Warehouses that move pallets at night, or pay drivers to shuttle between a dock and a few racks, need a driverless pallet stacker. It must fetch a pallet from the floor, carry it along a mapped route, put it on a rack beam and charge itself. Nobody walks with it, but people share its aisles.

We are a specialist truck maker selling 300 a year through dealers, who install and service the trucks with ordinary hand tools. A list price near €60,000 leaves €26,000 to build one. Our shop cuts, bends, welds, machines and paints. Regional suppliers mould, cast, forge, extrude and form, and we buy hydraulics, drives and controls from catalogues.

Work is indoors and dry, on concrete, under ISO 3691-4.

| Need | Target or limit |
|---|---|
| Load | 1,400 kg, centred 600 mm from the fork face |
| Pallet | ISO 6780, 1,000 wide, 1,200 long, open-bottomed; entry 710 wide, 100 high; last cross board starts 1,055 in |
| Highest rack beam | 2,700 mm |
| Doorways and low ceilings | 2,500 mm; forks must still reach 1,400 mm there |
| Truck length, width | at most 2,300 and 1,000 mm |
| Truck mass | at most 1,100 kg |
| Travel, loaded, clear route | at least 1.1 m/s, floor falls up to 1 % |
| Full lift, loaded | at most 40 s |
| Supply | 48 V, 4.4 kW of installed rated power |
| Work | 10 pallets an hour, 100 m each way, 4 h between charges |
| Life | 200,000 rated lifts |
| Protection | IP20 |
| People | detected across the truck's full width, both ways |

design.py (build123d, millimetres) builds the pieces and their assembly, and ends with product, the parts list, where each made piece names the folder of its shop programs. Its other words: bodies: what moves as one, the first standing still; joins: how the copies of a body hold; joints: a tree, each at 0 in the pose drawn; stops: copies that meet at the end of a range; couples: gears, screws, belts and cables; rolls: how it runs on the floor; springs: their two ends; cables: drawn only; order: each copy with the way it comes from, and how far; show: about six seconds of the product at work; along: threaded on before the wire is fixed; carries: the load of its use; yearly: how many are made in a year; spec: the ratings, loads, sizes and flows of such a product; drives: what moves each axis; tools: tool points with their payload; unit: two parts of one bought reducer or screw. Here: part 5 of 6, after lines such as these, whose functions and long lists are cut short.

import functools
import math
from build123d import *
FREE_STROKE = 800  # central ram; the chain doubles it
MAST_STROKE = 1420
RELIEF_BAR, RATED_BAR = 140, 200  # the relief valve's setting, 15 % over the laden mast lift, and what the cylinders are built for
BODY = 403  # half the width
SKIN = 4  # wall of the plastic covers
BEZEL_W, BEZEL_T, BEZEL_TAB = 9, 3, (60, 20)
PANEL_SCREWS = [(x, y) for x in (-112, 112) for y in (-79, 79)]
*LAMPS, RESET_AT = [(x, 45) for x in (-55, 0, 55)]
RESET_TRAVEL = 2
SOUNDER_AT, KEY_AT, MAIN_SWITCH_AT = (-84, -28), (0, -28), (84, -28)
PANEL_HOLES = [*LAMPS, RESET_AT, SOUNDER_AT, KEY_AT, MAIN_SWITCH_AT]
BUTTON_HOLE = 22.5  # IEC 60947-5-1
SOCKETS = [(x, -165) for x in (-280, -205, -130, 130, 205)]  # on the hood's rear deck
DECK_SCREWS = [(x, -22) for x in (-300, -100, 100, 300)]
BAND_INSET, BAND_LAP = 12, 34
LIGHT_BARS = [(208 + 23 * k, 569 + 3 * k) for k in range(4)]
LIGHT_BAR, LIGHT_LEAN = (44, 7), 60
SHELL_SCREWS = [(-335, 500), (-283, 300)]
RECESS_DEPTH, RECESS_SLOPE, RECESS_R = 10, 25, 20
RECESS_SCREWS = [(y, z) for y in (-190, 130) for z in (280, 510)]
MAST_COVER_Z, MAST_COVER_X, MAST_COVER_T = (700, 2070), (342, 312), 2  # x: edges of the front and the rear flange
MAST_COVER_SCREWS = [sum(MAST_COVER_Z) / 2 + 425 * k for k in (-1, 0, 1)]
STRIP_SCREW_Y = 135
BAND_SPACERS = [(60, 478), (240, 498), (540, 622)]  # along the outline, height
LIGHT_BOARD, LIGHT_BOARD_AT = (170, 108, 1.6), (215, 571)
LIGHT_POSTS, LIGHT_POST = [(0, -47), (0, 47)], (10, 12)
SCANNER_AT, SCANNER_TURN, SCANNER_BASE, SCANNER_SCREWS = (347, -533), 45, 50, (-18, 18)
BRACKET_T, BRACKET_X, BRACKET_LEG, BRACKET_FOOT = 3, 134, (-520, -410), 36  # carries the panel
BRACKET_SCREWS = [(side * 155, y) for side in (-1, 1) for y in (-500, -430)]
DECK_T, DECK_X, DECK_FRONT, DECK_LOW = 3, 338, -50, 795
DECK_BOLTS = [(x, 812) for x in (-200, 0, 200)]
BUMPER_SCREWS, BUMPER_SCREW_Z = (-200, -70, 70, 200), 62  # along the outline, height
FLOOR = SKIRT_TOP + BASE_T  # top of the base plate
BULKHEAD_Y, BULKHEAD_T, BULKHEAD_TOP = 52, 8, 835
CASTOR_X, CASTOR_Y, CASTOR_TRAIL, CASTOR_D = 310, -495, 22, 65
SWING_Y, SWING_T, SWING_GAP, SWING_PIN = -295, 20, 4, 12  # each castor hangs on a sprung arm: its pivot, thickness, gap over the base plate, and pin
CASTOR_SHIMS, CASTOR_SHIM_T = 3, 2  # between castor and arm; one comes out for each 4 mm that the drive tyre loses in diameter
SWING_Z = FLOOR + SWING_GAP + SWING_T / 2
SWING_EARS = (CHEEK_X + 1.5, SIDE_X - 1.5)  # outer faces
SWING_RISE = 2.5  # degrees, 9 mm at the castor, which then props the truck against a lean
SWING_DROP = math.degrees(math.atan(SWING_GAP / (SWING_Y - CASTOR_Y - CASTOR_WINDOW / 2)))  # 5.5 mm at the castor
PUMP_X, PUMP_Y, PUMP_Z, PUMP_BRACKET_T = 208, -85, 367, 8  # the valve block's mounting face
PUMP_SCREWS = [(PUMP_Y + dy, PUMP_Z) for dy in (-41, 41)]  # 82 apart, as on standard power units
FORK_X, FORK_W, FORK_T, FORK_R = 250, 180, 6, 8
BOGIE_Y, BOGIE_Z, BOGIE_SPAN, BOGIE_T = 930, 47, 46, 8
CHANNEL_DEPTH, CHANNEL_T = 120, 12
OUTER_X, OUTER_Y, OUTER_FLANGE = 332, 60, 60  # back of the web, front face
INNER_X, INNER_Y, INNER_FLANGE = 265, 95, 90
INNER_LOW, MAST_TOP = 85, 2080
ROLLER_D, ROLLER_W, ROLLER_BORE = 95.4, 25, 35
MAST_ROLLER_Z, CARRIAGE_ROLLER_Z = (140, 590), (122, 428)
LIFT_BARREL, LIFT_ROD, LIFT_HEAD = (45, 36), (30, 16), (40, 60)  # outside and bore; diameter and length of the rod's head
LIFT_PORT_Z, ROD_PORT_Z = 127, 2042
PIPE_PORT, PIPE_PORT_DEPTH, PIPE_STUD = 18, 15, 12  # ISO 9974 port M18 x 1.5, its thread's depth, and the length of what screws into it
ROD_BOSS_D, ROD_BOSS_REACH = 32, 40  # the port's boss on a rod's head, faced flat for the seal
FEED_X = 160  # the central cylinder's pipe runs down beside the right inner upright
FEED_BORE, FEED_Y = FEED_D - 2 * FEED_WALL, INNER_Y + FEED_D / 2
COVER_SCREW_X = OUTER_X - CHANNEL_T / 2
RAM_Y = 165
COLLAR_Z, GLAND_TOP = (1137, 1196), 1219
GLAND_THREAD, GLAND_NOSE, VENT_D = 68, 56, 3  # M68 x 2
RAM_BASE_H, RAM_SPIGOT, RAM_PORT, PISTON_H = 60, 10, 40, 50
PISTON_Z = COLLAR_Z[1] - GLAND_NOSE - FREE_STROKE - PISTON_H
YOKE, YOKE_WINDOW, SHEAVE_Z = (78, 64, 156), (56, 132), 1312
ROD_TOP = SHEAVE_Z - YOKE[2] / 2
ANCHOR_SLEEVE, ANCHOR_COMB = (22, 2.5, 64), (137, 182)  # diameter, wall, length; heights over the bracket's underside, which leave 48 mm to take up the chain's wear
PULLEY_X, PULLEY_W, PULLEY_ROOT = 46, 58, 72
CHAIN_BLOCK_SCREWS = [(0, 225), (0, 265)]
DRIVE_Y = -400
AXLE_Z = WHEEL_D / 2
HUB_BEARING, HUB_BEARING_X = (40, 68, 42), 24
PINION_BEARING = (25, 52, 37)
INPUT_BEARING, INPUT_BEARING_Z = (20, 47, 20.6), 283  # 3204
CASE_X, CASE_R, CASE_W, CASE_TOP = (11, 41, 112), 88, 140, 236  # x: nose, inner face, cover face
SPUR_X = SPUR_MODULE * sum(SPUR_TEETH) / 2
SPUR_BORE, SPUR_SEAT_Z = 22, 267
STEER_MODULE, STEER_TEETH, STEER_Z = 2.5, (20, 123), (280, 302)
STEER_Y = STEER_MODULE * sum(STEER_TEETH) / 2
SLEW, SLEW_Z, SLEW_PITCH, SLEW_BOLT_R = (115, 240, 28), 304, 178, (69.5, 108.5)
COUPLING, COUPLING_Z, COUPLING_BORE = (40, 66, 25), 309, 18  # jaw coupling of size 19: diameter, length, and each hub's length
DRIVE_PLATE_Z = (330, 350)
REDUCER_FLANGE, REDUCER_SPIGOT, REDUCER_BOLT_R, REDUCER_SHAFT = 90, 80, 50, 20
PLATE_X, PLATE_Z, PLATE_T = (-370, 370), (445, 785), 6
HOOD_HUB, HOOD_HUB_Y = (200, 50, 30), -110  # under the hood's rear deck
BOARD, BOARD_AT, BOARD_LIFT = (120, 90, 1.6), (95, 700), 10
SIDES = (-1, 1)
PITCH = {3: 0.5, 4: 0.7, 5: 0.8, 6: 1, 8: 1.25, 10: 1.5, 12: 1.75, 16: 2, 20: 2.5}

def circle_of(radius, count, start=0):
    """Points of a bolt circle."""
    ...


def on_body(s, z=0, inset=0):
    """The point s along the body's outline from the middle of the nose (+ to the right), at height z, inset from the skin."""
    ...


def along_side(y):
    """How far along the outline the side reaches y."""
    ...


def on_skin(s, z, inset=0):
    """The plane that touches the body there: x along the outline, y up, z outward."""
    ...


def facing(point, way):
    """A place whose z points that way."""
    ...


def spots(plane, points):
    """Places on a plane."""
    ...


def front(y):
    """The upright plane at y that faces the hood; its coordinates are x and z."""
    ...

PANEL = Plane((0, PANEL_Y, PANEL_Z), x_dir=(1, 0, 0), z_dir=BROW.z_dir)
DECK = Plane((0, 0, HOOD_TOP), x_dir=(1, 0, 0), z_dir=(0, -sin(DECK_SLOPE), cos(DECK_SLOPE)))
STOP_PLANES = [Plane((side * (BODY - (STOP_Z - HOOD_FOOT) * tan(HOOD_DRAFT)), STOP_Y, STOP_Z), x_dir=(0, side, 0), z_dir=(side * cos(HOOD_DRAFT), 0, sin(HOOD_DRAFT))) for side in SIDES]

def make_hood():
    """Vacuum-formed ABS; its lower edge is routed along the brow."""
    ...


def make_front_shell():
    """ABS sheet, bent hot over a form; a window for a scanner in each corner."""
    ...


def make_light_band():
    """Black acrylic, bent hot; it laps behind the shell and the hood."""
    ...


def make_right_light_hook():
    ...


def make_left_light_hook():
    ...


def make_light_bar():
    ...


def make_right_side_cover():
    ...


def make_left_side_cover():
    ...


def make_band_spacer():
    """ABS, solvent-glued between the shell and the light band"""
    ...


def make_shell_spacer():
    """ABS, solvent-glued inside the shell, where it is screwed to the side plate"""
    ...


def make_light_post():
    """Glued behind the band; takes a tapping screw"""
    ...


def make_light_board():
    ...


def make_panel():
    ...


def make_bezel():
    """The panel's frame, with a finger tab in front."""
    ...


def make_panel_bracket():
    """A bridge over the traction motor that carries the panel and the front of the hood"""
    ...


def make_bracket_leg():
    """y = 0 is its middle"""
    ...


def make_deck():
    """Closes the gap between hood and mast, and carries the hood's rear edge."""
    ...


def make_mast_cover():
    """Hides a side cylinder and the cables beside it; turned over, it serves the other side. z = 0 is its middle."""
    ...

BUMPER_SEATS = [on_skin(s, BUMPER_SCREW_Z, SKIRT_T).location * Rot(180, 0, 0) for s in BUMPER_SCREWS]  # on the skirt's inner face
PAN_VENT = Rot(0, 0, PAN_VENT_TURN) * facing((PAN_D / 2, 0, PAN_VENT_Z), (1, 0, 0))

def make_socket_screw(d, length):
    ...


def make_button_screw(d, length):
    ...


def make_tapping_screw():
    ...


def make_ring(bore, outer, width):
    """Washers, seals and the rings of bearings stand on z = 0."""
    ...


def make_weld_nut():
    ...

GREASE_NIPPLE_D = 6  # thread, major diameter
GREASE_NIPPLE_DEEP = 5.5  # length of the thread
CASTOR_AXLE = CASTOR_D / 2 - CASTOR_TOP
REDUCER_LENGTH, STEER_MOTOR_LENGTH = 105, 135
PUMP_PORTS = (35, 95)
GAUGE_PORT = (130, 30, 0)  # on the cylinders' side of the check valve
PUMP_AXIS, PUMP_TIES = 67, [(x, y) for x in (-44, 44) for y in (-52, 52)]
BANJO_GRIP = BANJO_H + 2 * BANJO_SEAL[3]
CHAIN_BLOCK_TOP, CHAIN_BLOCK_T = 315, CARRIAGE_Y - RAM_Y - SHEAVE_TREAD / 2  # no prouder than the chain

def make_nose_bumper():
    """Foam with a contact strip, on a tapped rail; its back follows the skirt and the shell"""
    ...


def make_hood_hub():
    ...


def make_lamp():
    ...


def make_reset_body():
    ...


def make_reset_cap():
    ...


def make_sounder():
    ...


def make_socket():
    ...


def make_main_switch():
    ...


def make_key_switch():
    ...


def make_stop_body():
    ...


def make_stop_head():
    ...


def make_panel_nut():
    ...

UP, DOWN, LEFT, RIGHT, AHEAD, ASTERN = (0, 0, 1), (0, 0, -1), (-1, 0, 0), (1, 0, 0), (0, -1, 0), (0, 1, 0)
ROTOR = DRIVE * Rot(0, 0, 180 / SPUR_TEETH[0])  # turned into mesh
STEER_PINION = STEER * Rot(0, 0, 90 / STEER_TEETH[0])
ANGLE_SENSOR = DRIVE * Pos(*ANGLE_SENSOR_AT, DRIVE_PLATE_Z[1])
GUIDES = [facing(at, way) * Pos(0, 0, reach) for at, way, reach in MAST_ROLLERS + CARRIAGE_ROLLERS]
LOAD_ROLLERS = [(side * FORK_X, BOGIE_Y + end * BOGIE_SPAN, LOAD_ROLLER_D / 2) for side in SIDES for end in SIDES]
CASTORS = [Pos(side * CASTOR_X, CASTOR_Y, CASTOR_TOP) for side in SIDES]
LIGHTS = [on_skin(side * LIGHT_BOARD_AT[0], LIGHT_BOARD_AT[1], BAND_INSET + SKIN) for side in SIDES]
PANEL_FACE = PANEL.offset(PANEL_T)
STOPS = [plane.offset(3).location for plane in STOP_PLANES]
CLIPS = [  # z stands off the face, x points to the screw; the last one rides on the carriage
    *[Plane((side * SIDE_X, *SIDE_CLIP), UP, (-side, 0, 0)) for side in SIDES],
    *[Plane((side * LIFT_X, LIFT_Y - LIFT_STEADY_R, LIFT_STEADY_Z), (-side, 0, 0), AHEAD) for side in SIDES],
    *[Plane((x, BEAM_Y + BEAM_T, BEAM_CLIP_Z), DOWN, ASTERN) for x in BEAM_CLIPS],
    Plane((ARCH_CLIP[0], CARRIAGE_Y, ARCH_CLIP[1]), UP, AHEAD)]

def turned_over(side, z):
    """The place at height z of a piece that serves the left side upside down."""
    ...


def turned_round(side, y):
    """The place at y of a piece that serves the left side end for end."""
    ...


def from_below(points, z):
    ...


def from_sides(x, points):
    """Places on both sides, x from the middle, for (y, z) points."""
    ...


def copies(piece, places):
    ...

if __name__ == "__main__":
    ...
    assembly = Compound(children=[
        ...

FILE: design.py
        # covers
        *copies(make_mast_cover(), [turned_over(side, sum(MAST_COVER_Z) / 2) for side in SIDES]),  # Mast cover
        *copies(make_weld_nut(), from_sides(BODY - MAST_COVER_T - 4, [(STRIP_SCREW_Y, z) for z in MAST_COVER_SCREWS])),  # Strip nut
        *copies(make_button_screw(6, 12), [facing((side * COVER_SCREW_X, OUTER_Y + CHANNEL_DEPTH + MAST_COVER_T, z), ASTERN) for side in SIDES for z in MAST_COVER_SCREWS]),  # Mast cover screw
        Pos() * make_deck(),  # Deck-1
        *copies(make_weld_nut(), [DECK.location * spot for spot in from_below(DECK_SCREWS, -SKIN - DECK_T)]),  # Deck nut
        *copies(make_socket_screw(6, 10), spots(front(BULKHEAD_Y - DECK_T), DECK_BOLTS)),  # Deck screw
        Pos() * make_panel_bracket(),  # Panel bracket-1
        *copies(make_weld_nut(), [PANEL.location * spot for spot in from_below(PANEL_SCREWS, -SKIN - BRACKET_T)]),  # Bracket nut
        *copies(make_bracket_leg(), [turned_round(side, sum(BRACKET_LEG) / 2) for side in SIDES]),  # Bracket leg
        *copies(make_socket_screw(6, 16), [Pos(x, y, DRIVE_PLATE_Z[1] + BRACKET_T) for x, y in BRACKET_SCREWS]),  # Bracket screw
        Pos() * make_front_shell(),  # Front shell-1
        *copies(make_band_spacer(), [on_skin(side * s, z, SKIN).location for side in SIDES for s, z in BAND_SPACERS]),  # Band spacer
        *copies(make_shell_spacer(), [on_skin(side * along_side(y), z, SKIN).location for side in SIDES for y, z in SHELL_SCREWS]),  # Shell spacer
        Pos() * make_light_band(),  # Light band-1
        Pos() * make_left_light_hook(),  # Left light hook-1
        Pos() * make_right_light_hook(),  # Right light hook-1
        *copies(make_light_bar(), [on_skin(side * s, z, BAND_INSET).location * Rot(0, 0, side * LIGHT_LEAN) for side in SIDES for s, z in LIGHT_BARS]),  # Light bar
        *copies(make_light_post(), [spot for plane in LIGHTS for spot in spots(plane, LIGHT_POSTS)]),  # Light post
        *copies(make_light_board(), [plane.offset(-LIGHT_POST[1] - LIGHT_BOARD[2]).location for plane in LIGHTS]),  # Light board
        *copies(make_tapping_screw(), [plane.location * spot for plane in LIGHTS for spot in from_below(LIGHT_POSTS, -LIGHT_POST[1] - LIGHT_BOARD[2])]),  # Light screw
        Pos() * make_hood(),  # Hood-1
        PANEL.location * make_panel(),  # Panel-1
        PANEL_FACE.location * make_bezel(),  # Bezel-1
        *copies(make_button_screw(5, 16), spots(PANEL_FACE.offset(BEZEL_T), PANEL_SCREWS)),  # Bezel screw
        *copies(make_button_screw(5, 12), spots(DECK, DECK_SCREWS)),  # Hood screw
        *copies(make_lamp(), spots(PANEL_FACE, LAMPS)),  # Lamp
        PANEL_FACE.location * Pos(RESET_AT) * make_reset_body(),  # Reset body-1
        PANEL_FACE.location * Pos(RESET_AT) * make_reset_cap(),  # Reset cap-1
        PANEL_FACE.location * Pos(SOUNDER_AT) * make_sounder(),  # Sounder-1
        PANEL_FACE.location * Pos(KEY_AT) * make_key_switch(),  # Key switch-1
        PANEL_FACE.location * Pos(MAIN_SWITCH_AT) * make_main_switch(),  # Main switch-1
        *copies(make_panel_nut(), spots(PANEL.offset(-SKIN), PANEL_HOLES)),  # Panel nut
        *copies(make_socket(), spots(DECK, SOCKETS)),  # Service socket
        *copies(make_panel_nut(), spots(DECK.offset(-SKIN), SOCKETS)),  # Socket nut
        DECK.location * Pos(0, HOOD_HUB_Y, -SKIN) * make_hood_hub(),  # Hood hub-1
        *copies(make_ring(BUTTON_HOLE, 52, 3), [plane.location for plane in STOP_PLANES]),  # Stop ring
        *copies(make_stop_body(), STOPS),  # Stop body
        *copies(make_stop_head(), STOPS),  # Stop head
        *copies(make_panel_nut(), [plane.offset(-SKIN).location for plane in STOP_PLANES]),  # Stop nut
        Pos(-BODY, 0) * make_left_side_cover(),  # Left side cover-1
        Pos(BODY, 0) * make_right_side_cover(),  # Right side cover-1
        *copies(make_button_screw(5, 20), from_sides(BODY + SKIN, SHELL_SCREWS)),  # Shell screw
        *copies(make_button_screw(5, 10), from_sides(BODY + SKIN - RECESS_DEPTH, RECESS_SCREWS)),  # Side cover screw
        *copies(make_button_screw(5, 12), from_sides(BODY + SKIN, [(STRIP_SCREW_Y, z) for z in MAST_COVER_SCREWS])),  # Strip screw
        Pos() * make_nose_bumper(),  # Nose bumper-1
        *copies(make_socket_screw(6, 16), BUMPER_SEATS),  # Bumper screw
    ])


# ================================================================ The product
YELLOW, BLACK = "#e8cc1c paint", "#161616 paint"
S235, S355, DC01, C45, ALLOY = "mild steel S235", "structural steel S355", "steel DC01", "steel C45", "alloy steel 42CrMo4"
MADE = [  # material, finish, pieces
    (S235, YELLOW, ["Skirt", "Bulkhead", "Cross member", "Side plate", "Contacts side plate", "Drive cheek", "Pump bracket", "Battery rail", "Battery lip", "Encoder shelf", "Cylinder steady",
                    "Crossbeam", "Beam foot", "Arm web", "Arm side", "Arm cap", "Arm back"]),
    (S355, YELLOW, ["Base plate", "Leg bar", "Leg cheek", "Upright foot", "Left outer upright", "Right outer upright", "Cylinder foot", "Head plate"]),
    (S355, BLACK, ["Left inner upright", "Right inner upright", "Top tie", "Middle tie", "Foot tie", "Ram shelf", "Shelf gusset", "Ram bracket", "Pipe lug", "Mast stub", "Ram base", "Ram barrel", "Drive plate", "Castor arm"]),
    (S355, "#c4c6c8 paint", ["Gland collar"]),
    (S355, "#3a3a3c paint", ["Carriage plate", "Roller plate", "Carriage stub", "Fork", "Fork bar"]),
    (S235, "#3a3a3c paint", ["Fork tip", "Fork nose", "Sensor tab"]),
    (S235, BLACK, ["Backrest", "Guard plate", "Deck", "Panel bracket", "Bracket leg", "Case cover", "Reducer plate"]),
    (DC01, BLACK, ["Mast cover", "Pocket wall", "Pocket plate"]),
    (DC01, "zinc steel", ["Pad shim", "Castor shim"]),
    (S235, "zinc steel", ["Battery stop"]),
    (S235, "#77787a paint", ["Feed pipe"]),
    ("spring steel", "blackened steel", ["Castor spring"]),
    (S235, "blackened steel", ["Anchor sleeve"]),
    (S355, "zinc steel", ["Bogie plate", "Yoke", "Sheave spacer", "Spring guide"]),
    (C45, "zinc steel", ["Bogie pin", "Swing pin", "Chain sheave"]),
    (C45, "blackened steel", ["Roller pin"]),
    (ALLOY, "blackened steel", ["Wheel shaft", "Sheave pin", "Spur wheel", "Input pinion", "Steering gear", "Steering pinion"]),
    ("hardened shaft steel", "chrome", ["Ram rod"]),
    ("ductile iron", "zinc steel", ["Gland"]),
    ("ductile iron", "cast iron", ["Piston"]),
    ("ductile iron", BLACK, ["Bevel case"]),
    ("aluminium 6061-T6", "aluminium", ["Gear pan", "Motor spacer"]),
    ("aluminium 5052-H32", "aluminium", ["Electronics plate"]),
    ("aluminium 5052-H32", BLACK, ["Panel"]),
    ("aluminium 5052-H32", YELLOW, ["Bezel"]),
    ("acetal (POM)", "#d8d8d4 plastic", ["Thrust pad", "Cable pulley"]),
    ("rubber NBR", "black rubber", ["Case gasket"]),
    ("ABS", "#161616 plastic", ["Hood", "Front shell", "Band spacer", "Shell spacer", "Light post"]),
    ("ABS", "#e8cc1c plastic", ["Left side cover", "Right side cover"]),
    ("acrylic", "#0c0c0e plastic", ["Light band"]),
    ("acrylic", "#1e9be0 plastic", ["Left light hook", "Right light hook", "Light bar"]),
    ("FR4", "green plastic", ["Output board", "Light board"]),
    (S355, "#3a3a3c paint", ["Heel rib"]),
]

STANDARD = {  # threads in the drive unit, mast, cylinders and carriage are set with thread locker, which is not listed as a join
    "ISO4017 M8x16": ["Spur bolt", "Beam bolt"], "ISO4017 M10x20": ["Pump bolt"], "ISO4017 M10x30": ["Castor bolt", "Drive bolt"], "ISO4017 M10x40": ["Pan bolt"],
    "ISO4017 M12x25": ["Crown bolt"], "ISO4017 M12x40": ["Ram bolt"], "ISO4017 M12x55": ["Chain block bolt"],
    "ISO4762 M3x6": ["Board screw"], "ISO4762 M3x16": ["Pallet sensor screw"], "ISO4762 M4x8": ["Device screw"], "ISO4762 M4x25": ["Hub screw"], "ISO4762 M5x16": ["Steering encoder screw"], "ISO4762 M6x10": ["Encoder screw", "Deck screw"], "ISO4762 M6x12": ["Plate screw"],
    "ISO4762 M6x16": ["Case screw", "Steering screw", "Bracket screw", "Contacts screw", "Bumper screw"], "ISO4762 M6x20": ["Reducer screw"], "ISO4762 M6x55": ["Pump tie screw"], "ISO4762 M8x16": ["Battery screw"],
    "ISO4762 M8x25": ["Reducer plate screw"], "ISO4762 M8x35": ["Inner ring screw", "Outer ring screw"], "ISO4762 M10x25": ["Pan screw"], "ISO4762 M10x30": ["Lift foot screw"],
    "ISO4762 M8x65": ["Motor screw"], "ISO4762 M10x110": ["Spring screw"], "ISO7380 M4x6": ["Arm blank screw"], "ISO7380 M4x12": ["Rear scanner screw"], "ISO7380 M8x20": ["Pad screw"], "ISO4026 M4x8": ["Roller set screw"],
    "ISO7380 M4x8": ["Lidar screw", "Scanner screw", "Clip screw"], "ISO7380 M5x10": ["Side cover screw"], "ISO7380 M5x12": ["Antenna screw", "Hood screw", "Strip screw"], "ISO7380 M5x16": ["Bezel screw"],
    "ISO7380 M5x20": ["Shell screw"], "ISO7380 M6x8": ["Pipe clip screw"], "ISO7380 M6x10": ["Tray screw", "Battery stop screw"], "ISO7380 M6x12": ["Mast cover screw"], "ISO7380 M8x12": ["Guard screw"], "ISO7380 M8x16": ["Arm screw"],
    "ISO10642 M10x25": ["Backrest screw"], "ISO10642 M10x40": ["Lift head screw"], "ISO4026 M6x10": ["Pinion set screw"], "ISO4026 M6x16": ["Pin set screw"], "ROD M12x40": ["Wheel stud"], "ROD M12x30": ["Yoke stud"],
    "ISO4032 M12": ["Wheel nut"], "ISO4032 M16": ["Anchor nut"], "ISO4035 M16": ["Anchor lock nut"], "ISO2338 8x24": ["Case dowel", "Pan dowel"], "TAPPING 2.9x9.5": ["Light screw"],
}


def thread(male, d, start, way, length, pitch=None):
    return {"male": male, "d": d, "pitch": pitch or PITCH[d], "from": list(start), "to": list(Vector(start) + Vector(way) * length)}


def bought(name, material, finish, grams, *threads):
    return {"bought": name, "material": material, "finish": finish, "grams": grams, **({"threads": list(threads)} if threads else {})}


def bearing(piece, name, grams):
    return {f"{piece} outer ring": bought(name, "bearing steel", "ground steel", 0.65 * grams), f"{piece} inner ring": bought(name, "bearing steel", "ground steel", 0.35 * grams)}


STEEL, PLASTIC, DARK = "zinc steel", "PA6", "#161616 plastic"
TRACTION = "servo motor 48 V 1570 W, 5 N m at 3000 rpm, with 8 N m spring brake and sin/cos safety encoder"
STEERING = "servo motor 48 V 400 W, 1.27 N m, absolute encoder, with planetary reducer 35:1"
ANGLE_ENCODER = "multi-turn absolute safety encoder 24 V, with measuring pinion, module 2.5, 20 teeth"
BEVEL_SET = "spiral bevel reducer set 6:42, lapped, crown wheel with two keyways"
SLEWING = "crossed roller slewing bearing 115 x 240 x 28, sealed, both rings tapped"
GUIDE = "mast guide roller bearing 35 x 95.4 x 25, sealed"
CASTOR = "twin-wheel swivel castor 65 polyurethane, top plate 100 x 100, 98 high, 300 kg"
LOAD_ROLLER = "polyurethane load roller 70 x 70 with two 6204 bearings, 550 kg"
LIFT = "single-acting hydraulic cylinder, hollow rod 30 x 1420 with a faced port in its head, 250 bar, with hose-burst valve"
POWER_UNIT = f"hydraulic power unit 48 V 2.2 kW, 2.8 ml gear pump, 6 l tank, relief {RELIEF_BAR} bar, check valve, gauge port, proportional lowering valve 24 V"
STOP = "one-piece emergency stop switch for a 22.5 hole, head 40, latching, two NC contacts"
RESET = "push button switch for a 22.5 hole, momentary, one NO contact, lit by an LED 24 V"
BONDED_SEAL = "bonded seal M18, 18.7 x 26 x 1.5, nitrile, 400 bar"
SHAFT_CLIP, BORE_CLIP = "shaft circlip DIN 471 20 x 1.2, groove 19 x 1.3", "bore circlip DIN 472, 47"
PORT = thread(True, 14, (0, 0, 0), DOWN, 9, 1.5)
STUD = thread(True, PIPE_PORT, (0, 0, 0), DOWN, PIPE_STUD, 1.5)
BUSH = thread(True, 22, (0, 0, 0), DOWN, 18, 1.5)
UNITS = {
    "Drive wheel": bought("drive wheel 230 x 75, polyurethane on ductile iron, 5 holes on 80, 1120 kg", "ductile iron", "#c8641e plastic", 8500),
    "Crown wheel": bought(BEVEL_SET, "case-hardening steel 16MnCr5", "ground steel", 1900),
    "Bevel pinion": bought(BEVEL_SET, "case-hardening steel 16MnCr5", "ground steel", 350, thread(False, 8, (0, 0, SPUR_SEAT_Z - 0.5), DOWN, 19)),
    **bearing("Hub bearing", "double-row taper roller bearing 40 x 68 x 42", 600),
    **bearing("Pinion bearing", "double-row taper roller bearing 25 x 52 x 37, sealed", 350),
    **bearing("Input bearing", "double-row angular contact ball bearing 3204-2RS, 20 x 47 x 20.6", 160),
    **bearing("Sheave bearing", "full-complement roller bearing SL04 5005 PP, 25 x 47 x 30", 240),
    "Slewing inner ring": bought(SLEWING, "bearing steel", "ground steel", 2830, *[thread(False, 8, (x, y, 0), UP, SLEW[2]) for x, y in circle_of(SLEW_BOLT_R[0], 8)]),
    "Slewing outer ring": bought(SLEWING, "bearing steel", "ground steel", 3970, *[thread(False, 8, (x, y, 0), UP, SLEW[2]) for x, y in circle_of(SLEW_BOLT_R[1], 8, 22.5)]),
    "Guide roller": bought(GUIDE, "bearing steel", "ground steel", 880), "Guide inner ring": bought(GUIDE, "bearing steel", "ground steel", 250),
    "Traction motor": bought(TRACTION, "aluminium", BLACK, 6200), "Traction rotor": bought(TRACTION, "steel", "ground steel", 2600),
    "Traction brake": bought(TRACTION, "steel", STEEL, 1600), "Traction encoder": bought(TRACTION, PLASTIC, DARK, 150),
    "Steering reducer": bought(STEERING, "steel", "aluminium", 2400, *[thread(False, 6, (x, y, 0), UP, 14) for x, y in circle_of(REDUCER_BOLT_R, 4, 45)]),
    "Reducer output": bought(STEERING, "steel", "ground steel", 1300, thread(False, 6, (0, 0, STEER_Z[0] - 0.5 - DRIVE_PLATE_Z[0]), UP, 16)),
    "Steering motor": bought(STEERING, "aluminium", BLACK, 1050), "Steering rotor": bought(STEERING, "steel", "ground steel", 450),
    "Motor coupling": bought("jaw coupling size 19, steel hubs bored 18 and 22, spider 98 Shore A, 17 N m, 34 N m peak", "steel", "blackened steel", 440,
                             thread(False, 6, (-COUPLING[0] / 2, 0, COUPLING[2] / 2), RIGHT, (COUPLING[0] - COUPLING_BORE) / 2)),
    "Steering encoder": bought(ANGLE_ENCODER, "aluminium", "aluminium", 420), "Measuring pinion": bought(ANGLE_ENCODER, "acetal (POM)", "#d8d8d4 plastic", 70),
    "Crown shim": bought("shim ring DIN 988 35 x 45, a pack of 0.7 to 1.3", "steel", "ground steel", 5), "Pinion shim": bought("shim ring 25 x 32, a pack of 0.7 to 1.3", "steel", "ground steel", 2.5),
    "Grease nipple": bought("grease nipple M6, DIN 71412 A, straight", "steel", STEEL, 3.1, thread(True, GREASE_NIPPLE_D, (0, 0, 0), DOWN, GREASE_NIPPLE_DEEP)),
    "Pan vent": bought("grease relief vent M6, taper thread, opens at 0.1 bar", "steel", STEEL, 3, thread(True, 6, (0, 0, 0), DOWN, GREASE_NIPPLE_DEEP)),
    "Breather": bought("gearbox breather plug M14 x 1.5", "brass", "brass", 22, thread(True, 14, (0, 0, 0), DOWN, 8, 1.5)),
    "Swing bush": bought("flanged composite bush 12 x 14 x 12, flange 20", "mild steel strip with sintered bronze and PTFE lining", "tin-plated steel", 4.9),
    "Castor plate": bought(CASTOR, "steel", STEEL, 750), "Castor fork": bought(CASTOR, "steel", STEEL, 750), "Castor wheels": bought(CASTOR, "TPU", "#2a2a2a plastic", 900),
    "Load roller": bought(LOAD_ROLLER, "TPU", "#e6e6e0 plastic", 750), "Roller sleeve": bought(LOAD_ROLLER, "steel", "ground steel", 160),
    "Lift barrel": bought(LIFT, "steel", BLACK, 9300, thread(False, 10, (0, 0, 0), UP, 18), thread(False, 14, (0, -LIFT_BARREL[0] / 2, LIFT_PORT_Z - FLOOR), ASTERN, 14, 1.5)),
    "Lift rod": bought(LIFT, "steel", "chrome", 7050, thread(False, 10, (0, 0, 0), DOWN, 19), thread(False, PIPE_PORT, (0, -ROD_BOSS_REACH, ROD_PORT_Z - MAST_TOP), ASTERN, PIPE_PORT_DEPTH, 1.5)),
    "Valve block": bought(POWER_UNIT, "aluminium", "aluminium", 2300, *[thread(False, 10, (0, y - PUMP_Y, 0), RIGHT, 18) for y, _ in PUMP_SCREWS],
                          *[thread(False, 14, (x, -60, 0), ASTERN, 14, 1.5) for x in PUMP_PORTS], thread(False, 14, GAUGE_PORT, LEFT, 14, 1.5)),
    "Pump motor": bought(POWER_UNIT, "steel", BLACK, 8200), "Oil tank": bought(POWER_UNIT, "HDPE", "white plastic", 7100, *[thread(False, 6, (x, y, 0), DOWN, 10) for x, y in PUMP_TIES]),  # with pump and oil
    "Pump nipple": bought("hydraulic hose nipple M14 x 1.5, taper thread, 315 bar", "steel", STEEL, 30, PORT),
    "Lift nipple": bought("long hydraulic hose nipple M14 x 1.5, taper thread, 315 bar", "steel", STEEL, 50, PORT),
    "Ram nipple": bought("cutting-ring stud coupling 15L, M18 x 1.5 taper thread, with pipe-burst insert, 315 bar", "steel", STEEL, 95, STUD),
    "Banjo": bought("cutting-ring banjo eye 15L for a hollow bolt of 18, 315 bar", "steel", "blackened steel", 175),
    "Banjo bolt": bought("hollow banjo bolt M18 x 1.5, 315 bar", "steel", "blackened steel", 105, thread(True, PIPE_PORT, (0, 0, -BANJO_GRIP + 3), DOWN, PIPE_STUD + 3, 1.5)),
    "Banjo seal ring": bought(BONDED_SEAL, "steel", STEEL, 2), "Banjo seal lip": bought(BONDED_SEAL, "rubber NBR", "black rubber", 0.16),
    "Bleed plug": bought("screw plug M18 x 1.5 with captive NBR face seal, ISO 9974-4, 400 bar", "steel", STEEL, 38, STUD),
    "Oil plug": bought("screw plug M14 x 1.5 with seal", "steel", STEEL, 14, thread(True, 14, (0, 0, 0), DOWN, 8, 1.5)),
    "Pipe clip": bought("one-hole saddle clip for a pipe of 15, steel band 16 x 1.5", "steel", "blackened steel", 9),
    "Load sensor": bought("safety pressure transducer 0 to 250 bar, 24 V, two outputs, M14 x 1.5 with face seal, angled plug", "stainless steel", "ground steel", 70, PORT),
    "Hub seal": bought("radial shaft seal 50 x 65 x 8, NBR", "rubber NBR", "black rubber", 22),
    "Wiper": bought("rod wiper 40 x 50 x 7, polyurethane, metal-cased", "TPU", "black rubber", 12),
    "Rod bush": bought("wrapped composite bush 40 x 44 x 40", "steel", "ground steel", 80),
    "Piston seal": bought("piston U-seal 60 x 50 x 7, polyurethane, 400 bar", "TPU", "blue plastic", 7),
    "Wear ring": {**bought("split piston guide ring 60 x 57 x 9.7, bronze-filled PTFE", "PTFE", "brown plastic", 8), "flexible": True},
    "Chain anchor": bought("leaf chain anchor bolt M16 for BL566", "steel", "blackened steel", 440, thread(True, 16, (0, 0, -30), UP, ANCHOR_COMB[0] + 28)),
    "Chain block": bought("leaf chain anchor block for BL566", "steel", STEEL, 440, *[thread(False, 12, (x, 0, z), AHEAD, CHAIN_BLOCK_T) for x, z in CHAIN_BLOCK_SCREWS]),
    "Wire eye": bought("eye bolt DIN 580 M6", "steel", STEEL, 35, thread(True, 6, (0, 0, 0), DOWN, 13)),
    **{name: {**bought(size, "spring steel", "blackened steel", grams), "flexible": True} for name, size, grams in (
        ("Pin circlip", "shaft circlip DIN 471 25 x 1.2, groove 23.9 x 1.3", 1.8), ("Pulley circlip", SHAFT_CLIP, 1.3), ("Input circlip", SHAFT_CLIP, 1.3), ("Swing circlip", "shaft circlip DIN 471 12 x 1, groove 11.5 x 1.1", 0.5),
        ("Hub circlip", "bore circlip DIN 472, 68", 16), ("Sheave circlip", BORE_CLIP, 6), ("Gear circlip", BORE_CLIP, 6))},
    **{name: bought(f"parallel key DIN 6885 A {size}", "steel C45", "ground steel", grams) for name, size, grams in
       (("Crown key", "10 x 8 x 25", 14), ("Spur key", "6 x 6 x 25", 7), ("Input key", "6 x 6 x 20", 5), ("Motor key", "6 x 6 x 22", 6), ("Steering key", "6 x 6 x 28", 8))},
    **{name: bought(f"large washer ISO 7094 {size}", "steel", STEEL, grams) for name, size, grams in (("Crown washer", "M12", 43), ("Spur washer", "M8", 13), ("Steering washer", "M6", 5))},
    "Bogie spring pin": bought("slotted spring pin ISO 8752 5 x 40, heavy duty, 17.54 kN", "spring steel", "blackened steel", 3.7),
    "Pad washer": bought("large washer ISO 7093 M8", "steel", STEEL, 6), "Pad sleeve": bought("steel spacer sleeve 8.4 x 14 x 5", "steel", STEEL, 4),
    **{name: bought("hexagon weld nut DIN 929 M5", "steel", BLACK, 1.7, thread(False, 5, (0, 0, 0), UP, 4)) for name in ("Strip nut", "Deck nut", "Bracket nut")},
    "Cable clip": {**bought("nylon P-clip 12 mm, 10 wide, M4, black", PLASTIC, DARK, 0.95), "flexible": True},
    "Grommet": bought("cable grommet for a hole of 18 in 2 mm sheet", "rubber EPDM", "black rubber", 3),
    "Cable bush": bought("push-in cable bush for a hole of 24", "rubber EPDM", "black rubber", 5),
    "Standoff": bought("hexagon standoff M3 x 10, male and female", "brass", "brass", 2, thread(True, 3, (0, 0, 0), DOWN, PLATE_T - 0.5), thread(False, 3, (0, 0, BOARD_LIFT), DOWN, 7)),
    "Battery": bought("LiFePO4 battery 48 V 80 Ah with protection board, thermistors, isolating contactor, two handles and plug", "steel", "#2c3e55 paint", 45000),
    "Charging contacts": bought("side charging contact plate 60 V 50 A, two poles", "copper", "copper", 600),
    "Traction drive": bought("servo drive 48 V, 50 A, 120 A peak, 24 V logic supply, CAN, safe torque off", "aluminium", "aluminium", 1400),
    "Steering drive": bought("servo drive 48 V, 15 A, 40 A peak, 24 V logic supply, CAN, safe torque off", "aluminium", "aluminium", 600),
    "Main contactor": bought("main contactor 48 V 150 A, coil 24 V, with mirror contact", PLASTIC, DARK, 550),
    "Charge contactor": bought("contactor 48 V 80 A, normally open, coil 24 V, with mirror contact", PLASTIC, DARK, 350),
    "Precharge relay": bought("precharge relay 48 V with 22 ohm 25 W resistor, coil 24 V", PLASTIC, DARK, 110),
    "Minus bar": bought("covered distribution bar 80 V 250 A, six ways", PLASTIC, DARK, 200),
    "Hood socket": bought("keyed and latched connector 60 V 10 A, 40 poles, socket with plug", PLASTIC, "grey plastic", 180),
    "Hood hub": bought("junction box 60 V 10 A, 40 poles, self-adhesive", PLASTIC, DARK, 200),
    "Main fuse": bought("fuse block 80 V: 150 A power fuse, 63 A charging fuse, 40 A steering fuse and 10 A control fuse", PLASTIC, DARK, 220),
    "Navigation computer": bought("fanless navigation computer 24 V 30 W with Wi-Fi radio, CAN and I/O", "aluminium", "#30343a paint", 1300),
    "Safety controller": bought("safety controller 24 V 12 W, two channels, with speed and position monitor", PLASTIC, "yellow plastic", 700),
    "Converter": bought("DC/DC converter 48 V to 24 V, 240 W", "aluminium", "aluminium", 500),
    "Scanner": bought("safety laser scanner 24 V 4 W, 270 degrees", PLASTIC, "#242426 plastic", 260, *[thread(False, 4, (x, 0, 0), UP, 8) for x in SCANNER_SCREWS]),
    "Nose bumper": bought("pressure-sensitive foam safety bumper 800 x 110 x 220, back shaped to the nose, yields 110 after it trips, four-wire contact 24 V, on a rail tapped M6", "polyurethane foam", "black rubber", 4700,
                          *[thread(False, 6, on_body(s, BUMPER_SCREW_Z), on_skin(s, 0).z_dir, 12) for s in BUMPER_SCREWS]),
    "Lidar": bought("navigation lidar 24 V 8 W, 360 degrees", PLASTIC, "#a01820 plastic", 300),
    "Camera": bought("obstacle camera 24 V 2 W, M12 x 1 stem", PLASTIC, "#4a1018 plastic", 25, thread(True, 12, (0, 0, 0), DOWN, 28, 1)),
    "Arm light": bought("LED status bar 24 V 1 W, self-adhesive", "acrylic", "#3c9a28 plastic", 10),
    "Antenna": bought("Wi-Fi whip antenna with bracket", PLASTIC, DARK, 140),
    "Tip sensor": bought("photoelectric sensor M12 x 1, 24 V", "brass", "nickel", 25, thread(True, 12, (0, 0, 0), DOWN, 45, 1)),
    "Pallet sensor": bought("miniature photoelectric sensor 24 V with background suppression, range 0.02 to 0.2 m", PLASTIC, DARK, 12),
    "Mast switch": bought("inductive safety sensor M12 x 1, 24 V, two outputs", "brass", "nickel", 25, thread(True, 12, (0, 0, 0), DOWN, 45, 1)),
    "Cable reel": bought("twin spring cable reel with slip rings, housed, 2 x 4.2 m of 5 mm cable, of which 2.1 m wind on each drum, pull 15 N, 24 V", PLASTIC, DARK, 1250),
    "Sensor nut": bought("lock nut M12 x 1 for a sensor", "brass", "nickel", 4, thread(False, 12, (0, 0, 0), UP, 4, 1)),
    "Sensor hub": bought("sensor distribution box 24 V, three M8 sockets and two strain-relief glands", PLASTIC, DARK, 60),
    "Height encoder": bought("draw-wire safety encoder 3.5 m, 24 V, two channels", "aluminium", "aluminium", 800),
    "Lamp": bought("pilot lamp 22 mm, LED 24 V", PLASTIC, "#d8281e plastic", 20, BUSH),
    "Reset body": bought(RESET, PLASTIC, DARK, 24, BUSH), "Reset cap": bought(RESET, PLASTIC, "#f0602a plastic", 6),
    "Sounder": bought("panel sounder 22 mm, 24 V", PLASTIC, "#404040 plastic", 30, BUSH),
    "Key switch": bought("ignition key switch for a 22.5 hole, 60 V 10 A", PLASTIC, "chrome", 60, BUSH),
    "Main switch": bought("latching mushroom switch 22 mm, two contacts, 60 V 10 A", PLASTIC, "#2a2a2a plastic", 60, BUSH),
    "Service socket": bought("capped panel socket 22 mm", PLASTIC, DARK, 30, BUSH),
    "Stop body": bought(STOP, PLASTIC, DARK, 42, BUSH), "Stop head": bought(STOP, PLASTIC, "#c01820 plastic", 14),
    "Stop ring": bought("legend ring 52 mm for a 22 mm button", PLASTIC, "#6cd050 plastic", 6),
    **{name: bought("panel nut M22 x 1.5", PLASTIC, "grey plastic", 3, thread(False, 22, (0, 0, 0), DOWN, 6, 1.5)) for name in ("Panel nut", "Socket nut", "Stop nut")},
}
PIECES = {
    **{name: {"folder": name.lower().replace(" ", "_"), "material": material, "finish": finish} for material, finish, names in MADE for name in names},
    **{name: {"bought": size} for size, names in STANDARD.items() for name in names},
    **UNITS}
for name in ("Shell screw", "Side cover screw", "Strip screw", "Bezel screw"):  # painted heads
    PIECES[name]["finish"] = YELLOW
for name in ("Hood screw", "Antenna screw", "Mast cover screw", "Tray screw", "Pin set screw", "Clip screw", "Pipe clip screw", "Anchor lock nut"):
    PIECES[name]["finish"] = "blackened steel"
for name in ("Arm screw", "Arm blank screw", "Guard screw"):
    PIECES[name]["finish"] = STEEL
PIECES["Gland"]["threads"] = [thread(True, GLAND_THREAD, (0, 0, -5), DOWN, 17, 2)]
PIECES["Gland collar"]["threads"] = [thread(False, GLAND_THREAD, (0, 0, 0), DOWN, 24, 2)]
PIECES["Piston"]["threads"] = [thread(True, 20, (0, 0, PISTON_H + 5), UP, 21)]
PIECES["Ram rod"]["threads"] = [thread(False, 20, (0, 0, 0), UP, 32), thread(False, 12, (0, 0, ROD_TOP - PISTON_Z - PISTON_H), DOWN, 20)]


def one(*names):
    return [f"{name}-1" for name in names]


def every(name, last, first=1):
    return [f"{name}-{k}" for k in range(first, last + 1)]


def hinge(name, on, moves, at, axis, **more):
    return {"name": name, "type": "hinge", "on": on, "moves": moves, "at": list(at), "axis": list(axis), **more}


def slide(name, on, moves, at, axis, span, **more):
    return {**hinge(name, on, moves, at, axis, **more), "type": "slide", "range": list(span)}


def joined(how, piece, *others):
    return [[piece, other, how] for other in others]


def castor_shims(k):
    return every("Castor shim", CASTOR_SHIMS * (k + 1), CASTOR_SHIMS * k + 1)


HANDS = list(enumerate(("left", "right")))
PAD_STACK = ("Pad shim", "Thrust pad", "Pad sleeve", "Pad washer", "Pad screw")
SIDE_PLATES = one("Side plate", "Contacts side plate")
BODIES = {
    "frame": one("Base plate"),
    "drive unit": [*one("Bevel case", "Hub bearing outer ring", "Hub circlip", "Hub seal", "Case gasket", "Case cover", "Breather", "Pinion bearing outer ring", "Gear pan", "Grease nipple", "Pan vent", "Steering gear",
                        "Slewing inner ring", "Input bearing outer ring", "Gear circlip"),
                   *every("Oil plug", 2), *every("Case screw", 6), *every("Case dowel", 2), *every("Pan screw", 4), *every("Pan dowel", 2), *every("Inner ring screw", 8), *every("Pan bolt", 6)],
    "drive wheel": [*one("Drive wheel", "Hub bearing inner ring", "Wheel shaft", "Crown shim", "Crown wheel", "Crown washer", "Crown bolt"), *every("Crown key", 2), *every("Wheel stud", 5), *every("Wheel nut", 5)],
    "bevel shaft": one("Bevel pinion", "Pinion shim", "Pinion bearing inner ring", "Spur key", "Spur wheel", "Spur washer", "Spur bolt"),
    "traction rotor": one("Traction rotor", "Input pinion", "Input bearing inner ring", "Input circlip", "Input key", "Motor coupling", "Motor key", "Pinion set screw"),
    "steering pinion": one("Steering pinion", "Reducer output", "Steering key", "Steering washer", "Steering screw"),
    "steering rotor": one("Steering rotor"),
    "measuring pinion": one("Measuring pinion"),
    "inner mast": [*one("Left inner upright", "Right inner upright", "Top tie", "Middle tie", "Foot tie", "Head plate", "Ram shelf", "Ram bracket", "Bleed plug", "Banjo", "Banjo bolt", "Feed pipe", "Ram base", "Ram barrel",
                        "Gland collar", "Gland", "Rod bush", "Wiper", "Ram bolt", "Ram nipple", "Chain anchor", "Anchor nut", "Anchor sleeve", "Anchor lock nut"),
                   *every("Banjo seal ring", 2), *every("Banjo seal lip", 2), *every("Pipe lug", 3), *every("Pipe clip", 4), *every("Pipe clip screw", 4),
                   *every("Shelf gusset", 2), *every("Mast stub", 4), *[copy for name in ("Guide inner ring", *PAD_STACK) for copy in every(name, 4)], *every("Lift rod", 2), *every("Lift head screw", 2)],
    "ram": [*one("Ram rod", "Piston", "Piston seal", "Wear ring", "Yoke stud", "Yoke", "Sheave pin", "Pin circlip", "Pin set screw", "Sheave bearing inner ring", "Pulley circlip"), *every("Sheave spacer", 2)],
    "sheave": one("Chain sheave", "Sheave bearing outer ring", "Sheave circlip"),
    "pulley": one("Cable pulley"),
    "carriage": [*one("Carriage plate", "Backrest", "Chain block", "Wire eye", "Sensor tab", "Pallet sensor", "Sensor hub"), *every("Hub screw", 2), *every("Roller plate", 2), *every("Carriage stub", 4), *every("Fork", 2), *every("Fork bar", 4),
                 *every("Heel rib", 2), *every("Fork tip", 2), *every("Fork nose", 2), *every("Backrest screw", 6), *every("Chain block bolt", 2), *every("Tip sensor", 2), *every("Sensor nut", 2), *every("Pallet sensor screw", 2), "Cable clip-7", "Clip screw-7",
                 *[copy for name in ("Guide inner ring", *PAD_STACK) for copy in every(name, 8, 5)]],
    **{f"guide roller {k}": [f"Guide roller-{k}"] for k in range(1, 9)},
    **{f"load roller {k}": [f"Load roller-{k}"] for k in range(1, 5)},
    **{f"{hand} bogie": [*[copy for name in ("Bogie plate", "Roller pin", "Roller sleeve") for copy in every(name, 2 * k + 2, 2 * k + 1)], *every("Roller set screw", 4 * k + 4, 4 * k + 1)] for k, hand in HANDS},
    **{f"{hand} castor arm": [f"Castor arm-{k + 1}", f"Castor plate-{k + 1}", *every("Swing bush", 2 * k + 2, 2 * k + 1), *every("Castor bolt", 4 * k + 4, 4 * k + 1), *castor_shims(k)] for k, hand in HANDS},
    **{f"{hand} {body}": [f"{piece}-{k + 1}"] for k, hand in HANDS for body, piece in (("castor", "Castor fork"), ("castor wheel", "Castor wheels"), ("stop button", "Stop head"))},
    "reset button": one("Reset cap"),
}
JOINTS = [
    hinge("steering", "frame", "drive unit", (0, DRIVE_Y, SLEW_Z + SLEW[2] / 2), UP, range=[-180, 180]),
    hinge("traction", "drive unit", "drive wheel", (HUB_BEARING_X + HUB_BEARING[2] / 2, DRIVE_Y, AXLE_Z), LEFT),
    hinge("bevel shaft", "drive unit", "bevel shaft", (SPUR_X, DRIVE_Y, CASE_TOP - PINION_BEARING[2] / 2), UP),
    hinge("traction rotor", "drive unit", "traction rotor", (0, DRIVE_Y, INPUT_BEARING_Z + INPUT_BEARING[2] / 2), UP),
    hinge("steering pinion", "frame", "steering pinion", (0, DRIVE_Y + STEER_Y, DRIVE_PLATE_Z[1]), UP),
    hinge("steering rotor", "frame", "steering rotor", (0, DRIVE_Y + STEER_Y, DRIVE_PLATE_Z[0] + REDUCER_LENGTH), UP),
    hinge("measuring pinion", "frame", "measuring pinion", ANGLE_SENSOR.position, UP),
    slide("mast lift", "frame", "inner mast", (0, OUTER_Y + CHANNEL_DEPTH / 2, MAST_ROLLER_Z[1]), UP, (0, MAST_STROKE)),
    slide("free lift", "inner mast", "ram", (0, RAM_Y, COLLAR_Z[1]), UP, (0, FREE_STROKE)),
    slide("carriage", "inner mast", "carriage", (0, INNER_Y + CHANNEL_DEPTH / 2, CARRIAGE_ROLLER_Z[1]), UP, (0, 2 * FREE_STROKE)),
    hinge("sheave", "ram", "sheave", (0, RAM_Y, SHEAVE_Z), RIGHT),
    hinge("pulley", "ram", "pulley", (PULLEY_X + PULLEY_W / 2, RAM_Y, SHEAVE_Z), RIGHT),
    *[hinge(f"guide roller {k}", "inner mast" if k <= 4 else "carriage", f"guide roller {k}", (place * Pos(0, 0, ROLLER_W / 2)).position, RIGHT) for k, place in enumerate(GUIDES, 1)],
    *[hinge(f"{hand} bogie", "frame", f"{hand} bogie", (SIDES[k] * FORK_X, BOGIE_Y, BOGIE_Z), RIGHT, range=[-3, 3]) for k, hand in HANDS],
    *[hinge(f"load roller {k + 1}", f"{HANDS[k // 2][1]} bogie", f"load roller {k + 1}", at, RIGHT) for k, at in enumerate(LOAD_ROLLERS)],
    *[hinge(f"{hand} castor arm", "frame", f"{hand} castor arm", (SIDES[k] * sum(SWING_EARS) / 2, SWING_Y, SWING_Z), LEFT, range=[-SWING_DROP, SWING_RISE]) for k, hand in HANDS],
    *[hinge(f"{hand} castor", f"{hand} castor arm", f"{hand} castor", CASTORS[k].position - (0, 0, 13), UP) for k, hand in HANDS],
    *[hinge(f"{hand} castor wheel", f"{hand} castor", f"{hand} castor wheel", CASTORS[k].position + (0, CASTOR_TRAIL, CASTOR_AXLE), RIGHT) for k, hand in HANDS],
    *[slide(f"{hand} stop button", "frame", f"{hand} stop button", STOP_PLANES[k].origin, -STOP_PLANES[k].z_dir, (0, 5), holds_by=[f"Stop body-{k + 1}", f"Stop head-{k + 1}"]) for k, hand in HANDS],
    slide("reset button", "frame", "reset button", PANEL_FACE.from_local_coords(RESET_AT), -PANEL.z_dir, (0, RESET_TRAVEL), holds_by=one("Reset body", "Reset cap")),  # by its own return spring
]
JOINS = [
    # chassis
    *joined("weld", "Base plate-1", "Skirt-1", "Bulkhead-1", "Pump bracket-1", *SIDE_PLATES, *every("Drive cheek", 2), *every("Battery rail", 2), *every("Battery lip", 2), *every("Leg cheek", 4)),
    *joined("weld", "Bulkhead-1", "Encoder shelf-1", "Pump bracket-1", "Left outer upright-1", "Right outer upright-1", *SIDE_PLATES, *every("Leg bar", 2), *every("Cylinder foot", 2)),
    *[join for k, hand in HANDS for join in joined("weld", f"Leg bar-{k + 1}", *every("Leg cheek", 2 * k + 2, 2 * k + 1), f"{hand.title()} outer upright-1")],
    *[join for k, hand in HANDS for join in joined("weld", f"{hand.title()} outer upright-1", f"Cylinder foot-{k + 1}", f"Cylinder steady-{k + 1}")],
    *[join for k, hand in HANDS for join in joined("weld", f"Upright foot-{k + 1}", f"Leg cheek-{3 * k + 1}", f"{hand.title()} outer upright-1", "Bulkhead-1")],
    *joined("weld", "Cross member-1", "Base plate-1", "Bulkhead-1", *every("Leg cheek", 3, 2)), *joined("weld", "Bulkhead-1", *every("Leg cheek", 3, 2)),
    *[[f"Leg cheek-{3 * k + 1}", f"Bogie spring pin-{k + 1}", "press"] for k in range(2)],
    *[[f"Castor arm-{k // 2 + 1}", f"Swing bush-{k + 1}", "press"] for k in range(4)],
    *joined("press", "Cable bush-1", "Bulkhead-1"), *joined("press", "Cable bush-2", "Base plate-1"), *joined("press", "Cable bush-3", "Cross member-1"),
    # drive unit
    *joined("press", "Bevel case-1", "Hub bearing outer ring-1", "Hub seal-1", "Pinion bearing outer ring-1", *every("Case dowel", 2)),
    *joined("press", "Gear pan-1", *every("Pan dowel", 2)),
    *joined("press", "Wheel shaft-1", "Hub bearing inner ring-1"), *joined("press", "Bevel pinion-1", "Pinion bearing inner ring-1"),
    *joined("press", "Traction rotor-1", "Motor key-1"), *joined("press", "Input pinion-1", "Input bearing inner ring-1"),
    # inner mast and central cylinder
    *[join for k, hand in HANDS for join in joined("weld", f"{hand.title()} inner upright-1", *one("Top tie", "Middle tie", "Foot tie", "Head plate"), *every("Mast stub", 2 * k + 2, 2 * k + 1))],
    *joined("weld", "Foot tie-1", "Ram shelf-1", *every("Shelf gusset", 2)), *joined("weld", "Ram shelf-1", *every("Shelf gusset", 2)),
    *joined("weld", "Middle tie-1", "Ram bracket-1"), *joined("weld", "Top tie-1", "Head plate-1"),
    *joined("weld", "Right inner upright-1", *every("Pipe lug", 3)), *joined("clamp", "Feed pipe-1", *every("Pipe clip", 4)),
    *[[stub, f"Guide inner ring-{k}", "press"] for k, stub in enumerate([*every("Mast stub", 4), *every("Carriage stub", 4)], 1)],
    *joined("weld", "Ram barrel-1", "Ram base-1", "Gland collar-1"), *joined("press", "Gland-1", "Rod bush-1", "Wiper-1"), *joined("press", "Chain sheave-1", "Sheave bearing outer ring-1"),
    # carriage
    *joined("weld", "Carriage plate-1", "Sensor tab-1", *every("Roller plate", 2), *every("Heel rib", 2), *every("Fork", 2), *every("Fork bar", 4)),  # the bars by double-bevel butt welds, dressed flush; the fillet across a fork's top has its toe ground
    *[join for k in range(2) for join in joined("weld", f"Roller plate-{k + 1}", *every("Carriage stub", 2 * k + 2, 2 * k + 1))],
    *[join for k in range(2) for join in joined("weld", f"Fork-{k + 1}", *every("Fork bar", 2 * k + 2, 2 * k + 1), f"Fork tip-{k + 1}", f"Fork nose-{k + 1}")],
    *[[f"Fork tip-{k}", f"Fork nose-{k}", "weld"] for k in (1, 2)],
    # brackets, crossbeam, arm and light band
    *joined("weld", "Panel bracket-1", *every("Bracket leg", 2), *every("Bracket nut", 4)), *joined("weld", "Deck-1", *every("Deck nut", 4)),
    *[[f"Pocket wall-{k // 2 + 1}", f"Pocket plate-{k + 1}", "weld"] for k in range(4)],
    *[[f"Pocket wall-{k}", f"Grommet-{k}", "snap"] for k in (1, 2)], *[[f"Mast cover-{k // 3 + 1}", f"Strip nut-{k + 1}", "weld"] for k in range(6)],
    *joined("weld", "Crossbeam-1", *every("Beam foot", 2)),
    *[join for side in every("Arm side", 2) for join in joined("weld", side, *one("Arm web", "Arm cap", "Arm back"))], *joined("glue", "Arm web-1", "Arm light-1"),
    *joined("glue", "Hood-1", "Hood hub-1"), *joined("glue", "Front shell-1", *every("Band spacer", 6), *every("Shell spacer", 4)),
    *joined("glue", "Light band-1", *every("Band spacer", 6), "Left light hook-1", "Right light hook-1", *every("Light bar", 8), *every("Light post", 4)),
]


# ---- Order of assembly
def put(copies, way=None, travel=60, then=None):
    """One step, with the way out of its place and a further move; a piece's name stands for its only copy."""
    copies = [copies] if isinstance(copies, str) else copies
    step = {"put": [copy if copy[0] == "@" or copy[-1].isdigit() else f"{copy}-1" for copy in copies]}
    if way and then:
        return {**step, "path": [list(Vector(way) * travel), list(then)]}
    return {**step, "from": list(way), "travel": travel} if way else step


def group(name, way, travel, *steps, then=None):
    return [{"group": name, "steps": list(steps)}, put(f"@{name}", way, travel, then)]


def from_both_sides(name, count, travel, first=1):
    """The left half of the copies from the left, the others from the right."""
    middle = first + count // 2
    return [put(every(name, middle - 1, first), LEFT, travel), put(every(name, first + count - 1, middle), RIGHT, travel)]


def guide_rollers(first):
    steps = []
    for start, way in ((first, LEFT), (first + 2, RIGHT)):
        for k in (start, start + 1):
            steps.append(put([f"Guide inner ring-{k}", f"Guide roller-{k}"], way))
        steps += [put(every(name, start + 1, start), way) for name in PAD_STACK]
    return steps


def bogie(k):
    first, second = 2 * k + 1, 2 * k + 2
    return [*group(f"bogie {k + 1}", DOWN, 100, put(f"Bogie plate-{first}"), put(every("Roller pin", second, first), RIGHT),
                   *[put([f"Roller sleeve-{n}", f"Load roller-{n}"], RIGHT, 100) for n in (first, second)], put(f"Bogie plate-{second}", RIGHT),
                   *[put([f"Roller set screw-{4 * k + n}", f"Roller set screw-{4 * k + n + 2}"], way, 20) for n, way in ((1, AHEAD), (2, ASTERN))]),
            put(f"Bogie pin-{k + 1}", (SIDES[k], 0, 0), 200), put(f"Bogie spring pin-{k + 1}", UP)]


def castor(k):
    n, outward, inward = k + 1, (SIDES[k], 0, 0), (-SIDES[k], 0, 0)
    return [*group(f"castor arm {n}", UP, 700, put(f"Castor arm-{n}"), put(f"Swing bush-{2 * n - 1}", inward, 20), put(f"Swing bush-{2 * n}", outward, 20)),
            put(f"Swing pin-{n}", outward, 170), put(f"Swing circlip-{2 * n - 1}", inward, 20), put(f"Swing circlip-{2 * n}", outward, 20),
            *[put(f"{name}-{n}", UP, 120) for name in ("Castor spring", "Spring guide", "Spring screw")], *[put(shim, DOWN, 120) for shim in castor_shims(k)],
            put([f"{name}-{n}" for name in ("Castor plate", "Castor fork", "Castor wheels")], DOWN, 120), put(every("Castor bolt", 4 * n, 4 * n - 3), DOWN, 120)]


def rings(name):
    return [f"{name} outer ring", f"{name} inner ring"]


def clips(*numbers):
    return [put(f"{name}-{k}", CLIPS[k - 1].z_dir, 30) for k in numbers for name in ("Cable clip", "Clip screw")]


def banjo_seal(k, way):
    return put([f"Banjo seal ring-{k}", f"Banjo seal lip-{k}"], way)


def inward(s):
    return on_skin(s, 0).z_dir * -1


CHASSIS_STEPS = [
    put("Base plate"), put("Skirt", DOWN, 100), put("Bulkhead", ASTERN), put(SIDE_PLATES, UP, 800), put(every("Drive cheek", 2), UP, 100), put("Pump bracket", UP, 800),
    put([*every("Battery rail", 2), *every("Battery lip", 2)], UP, 800), put(every("Leg cheek", 4), DOWN, 100), put([*every("Leg bar", 2), *every("Upright foot", 2)], DOWN, 100),
    put("Cross member", DOWN, 100), put("Encoder shelf", ASTERN), put(["Left outer upright", "Right outer upright"], UP, 800),
    put(every("Cylinder foot", 2), ASTERN, 200), *from_both_sides("Cylinder steady", 2, 100), *bogie(0), *bogie(1), *castor(0), *castor(1),
    put("Charging contacts", RIGHT), put(every("Contacts screw", 2), RIGHT), put(["Height encoder", "Cable reel", "Scanner-3"], UP, 100), put(every("Encoder screw", 4), UP, 100), put(every("Rear scanner screw", 2), DOWN),
    put("Mast switch", AHEAD), put("Sensor nut-3", AHEAD), put("Cable bush-1", ASTERN, 30), put("Cable bush-2", UP, 30), put("Cable bush-3", AHEAD, 30), *clips(1, 2, 3, 4)]
DRIVE_STEPS = [
    *group("drive unit", UP, 600,
           put("Bevel case"), put(rings("Hub bearing"), RIGHT, 120), put("Hub circlip", RIGHT, 80), put("Hub seal", LEFT), put("Wheel shaft", LEFT, 140), put("Crown shim", RIGHT, 80),
           put("Crown key-1", ASTERN, 6, (80, 0, 0)), put("Crown key-2", AHEAD, 6, (80, 0, 0)),
           *group("bevel pinion", UP, 120, put("Bevel pinion"), put("Pinion shim", UP, 100), put(rings("Pinion bearing"), UP, 100)),
           put("Crown wheel", RIGHT, 80), put("Crown washer", RIGHT), put("Crown bolt", RIGHT), put("Case gasket", RIGHT), put("Case cover", RIGHT), put(every("Case screw", 6), RIGHT), put([*every("Oil plug", 2), "Breather"], RIGHT),
           put(every("Wheel stud", 5), LEFT), put("Drive wheel", LEFT, 120), put(every("Wheel nut", 5), LEFT),
           put(every("Case dowel", 2), UP), put("Gear pan", UP), put(every("Pan screw", 4), UP, 80), put("Spur key", RIGHT, 8), put("Spur wheel", UP), put("Spur washer", UP), put("Spur bolt", UP),
           put(every("Pan dowel", 2), UP), put("Grease nipple", RIGHT, 20), put("Pan vent", PAN_VENT.z_axis.direction, 20),
           *group("steering gear", UP, 60, put("Steering gear"),
                  *group("input pinion", UP, 80, put("Input pinion"), put(rings("Input bearing"), UP, 80), put("Input circlip", UP), put("Input key", ROTOR.x_axis.direction, 20)),
                  put("Gear circlip", UP), put("Motor coupling", UP), put("Pinion set screw", -ROTOR.x_axis.direction),
                  put(["Slewing inner ring", "Slewing outer ring"], UP, 100), put(every("Inner ring screw", 8), DOWN)),
           put(every("Pan bolt", 6), UP, 80),
           *group("drive plate", UP, 100, put("Drive plate"),
                  *group("reducer", DOWN, 300, put(["Steering reducer", "Reducer output", "Steering motor", "Steering rotor"]), put("Reducer plate", DOWN, 80), put(every("Reducer screw", 4), DOWN),
                         put("Steering key", STEER_PINION.x_axis.direction, 20)),
                  put(every("Reducer plate screw", 4), DOWN)),
           put(every("Outer ring screw", 8), UP), put("Motor spacer", UP),
           *group("traction motor", UP, 120, put(["Traction motor", "Traction rotor", "Traction brake", "Traction encoder"]), put("Motor key", ROTOR.x_axis.direction, 20)),
           put(every("Motor screw", 4), UP, 250), put(["Steering encoder", "Measuring pinion"], UP, 100), put(every("Steering encoder screw", 2), UP),
           put("Steering pinion", DOWN), put("Steering washer", DOWN), put("Steering screw", DOWN)),
    put(every("Drive bolt", 6), UP)]
MAST_STEPS = [
    *[put([f"Lift barrel-{k}", f"Lift rod-{k}"], UP, 2100) for k in (1, 2)], put(every("Lift foot screw", 2), DOWN, 100), put(every("Lift nipple", 2), AHEAD), put("Bleed plug", AHEAD),

    *group("inner mast", UP, 2200,
           put("Left inner upright"), put("Foot tie", AHEAD), put("Right inner upright", ASTERN), put(["Middle tie", "Top tie"], AHEAD), put("Head plate", UP),
           put("Ram shelf", ASTERN, 200), put(every("Shelf gusset", 2), ASTERN, 200), put("Ram bracket", ASTERN, 200), put(every("Pipe lug", 3), AHEAD), *from_both_sides("Mast stub", 4, 60), *guide_rollers(1),
           {**put("Feed pipe"), "turn": {"at": [FEED_X, FEED_Y, 0], "axis": list(UP), "angle": -45}, "path": [[-90, 3, -16], [0, 400, 0]]},
           *group("chain anchor", UP, 100, put("Chain anchor"), put("Anchor lock nut", DOWN, 140), put("Anchor sleeve", DOWN, 140), then=(0, 200, 0)), put("Anchor nut", DOWN),
           *group("central cylinder", UP, 1900,
                  put("Ram barrel"), put("Ram base", DOWN), put("Gland collar", UP),
                  *group("piston", UP, 1000, put("Ram rod"), put("Piston", DOWN), put("Wear ring", DOWN), put("Piston seal", DOWN)),
                  *group("gland", UP, 120, put("Gland"), put("Rod bush", UP), put("Wiper", UP)), put("Yoke stud", UP), put("Yoke", UP),
                  *group("sheave", ASTERN, 150, put("Chain sheave"), put(rings("Sheave bearing"), RIGHT), put("Sheave circlip", RIGHT), *from_both_sides("Sheave spacer", 2, 60)),
                  put("Sheave pin", RIGHT, 120), put("Pin circlip", LEFT, 20), put("Pin set screw", AHEAD), put("Cable pulley", RIGHT, 80), put("Pulley circlip", RIGHT, 20)),
           put("Ram bolt", DOWN, 140), {**put("Ram nipple", RIGHT, 20, (0, 200, 0)), "aside": {"Feed pipe-1": [0, 0, -40]}}, put(every("Pipe clip", 4), ASTERN, 200), put(every("Pipe clip screw", 4), ASTERN, 200),
           *group("carriage", DOWN, 800,
                  put("Carriage plate"), put([*every("Roller plate", 2), *every("Heel rib", 2), "Sensor tab"], AHEAD), *from_both_sides("Carriage stub", 4, 60),
                  put(every("Fork bar", 4), DOWN), put(every("Fork", 2), ASTERN, then=(0, 0, 100)),
                  put(every("Fork tip", 2), UP), put(every("Fork nose", 2), DOWN), *guide_rollers(5), put("Backrest", ASTERN), put(every("Backrest screw", 6), ASTERN),
                  put(["Wire eye", "Sensor hub"], AHEAD), put(every("Hub screw", 2), AHEAD), put(every("Tip sensor", 2), ASTERN), put(every("Sensor nut", 2), AHEAD),
                  put("Pallet sensor", AHEAD), put(every("Pallet sensor screw", 2), RIGHT, 30), *clips(7),
                  put("Chain block", AHEAD), put(every("Chain block bolt", 2), ASTERN))),
    put(every("Lift head screw", 2), UP), banjo_seal(1, AHEAD), put("Banjo", RIGHT), banjo_seal(2, AHEAD), put("Banjo bolt", AHEAD),
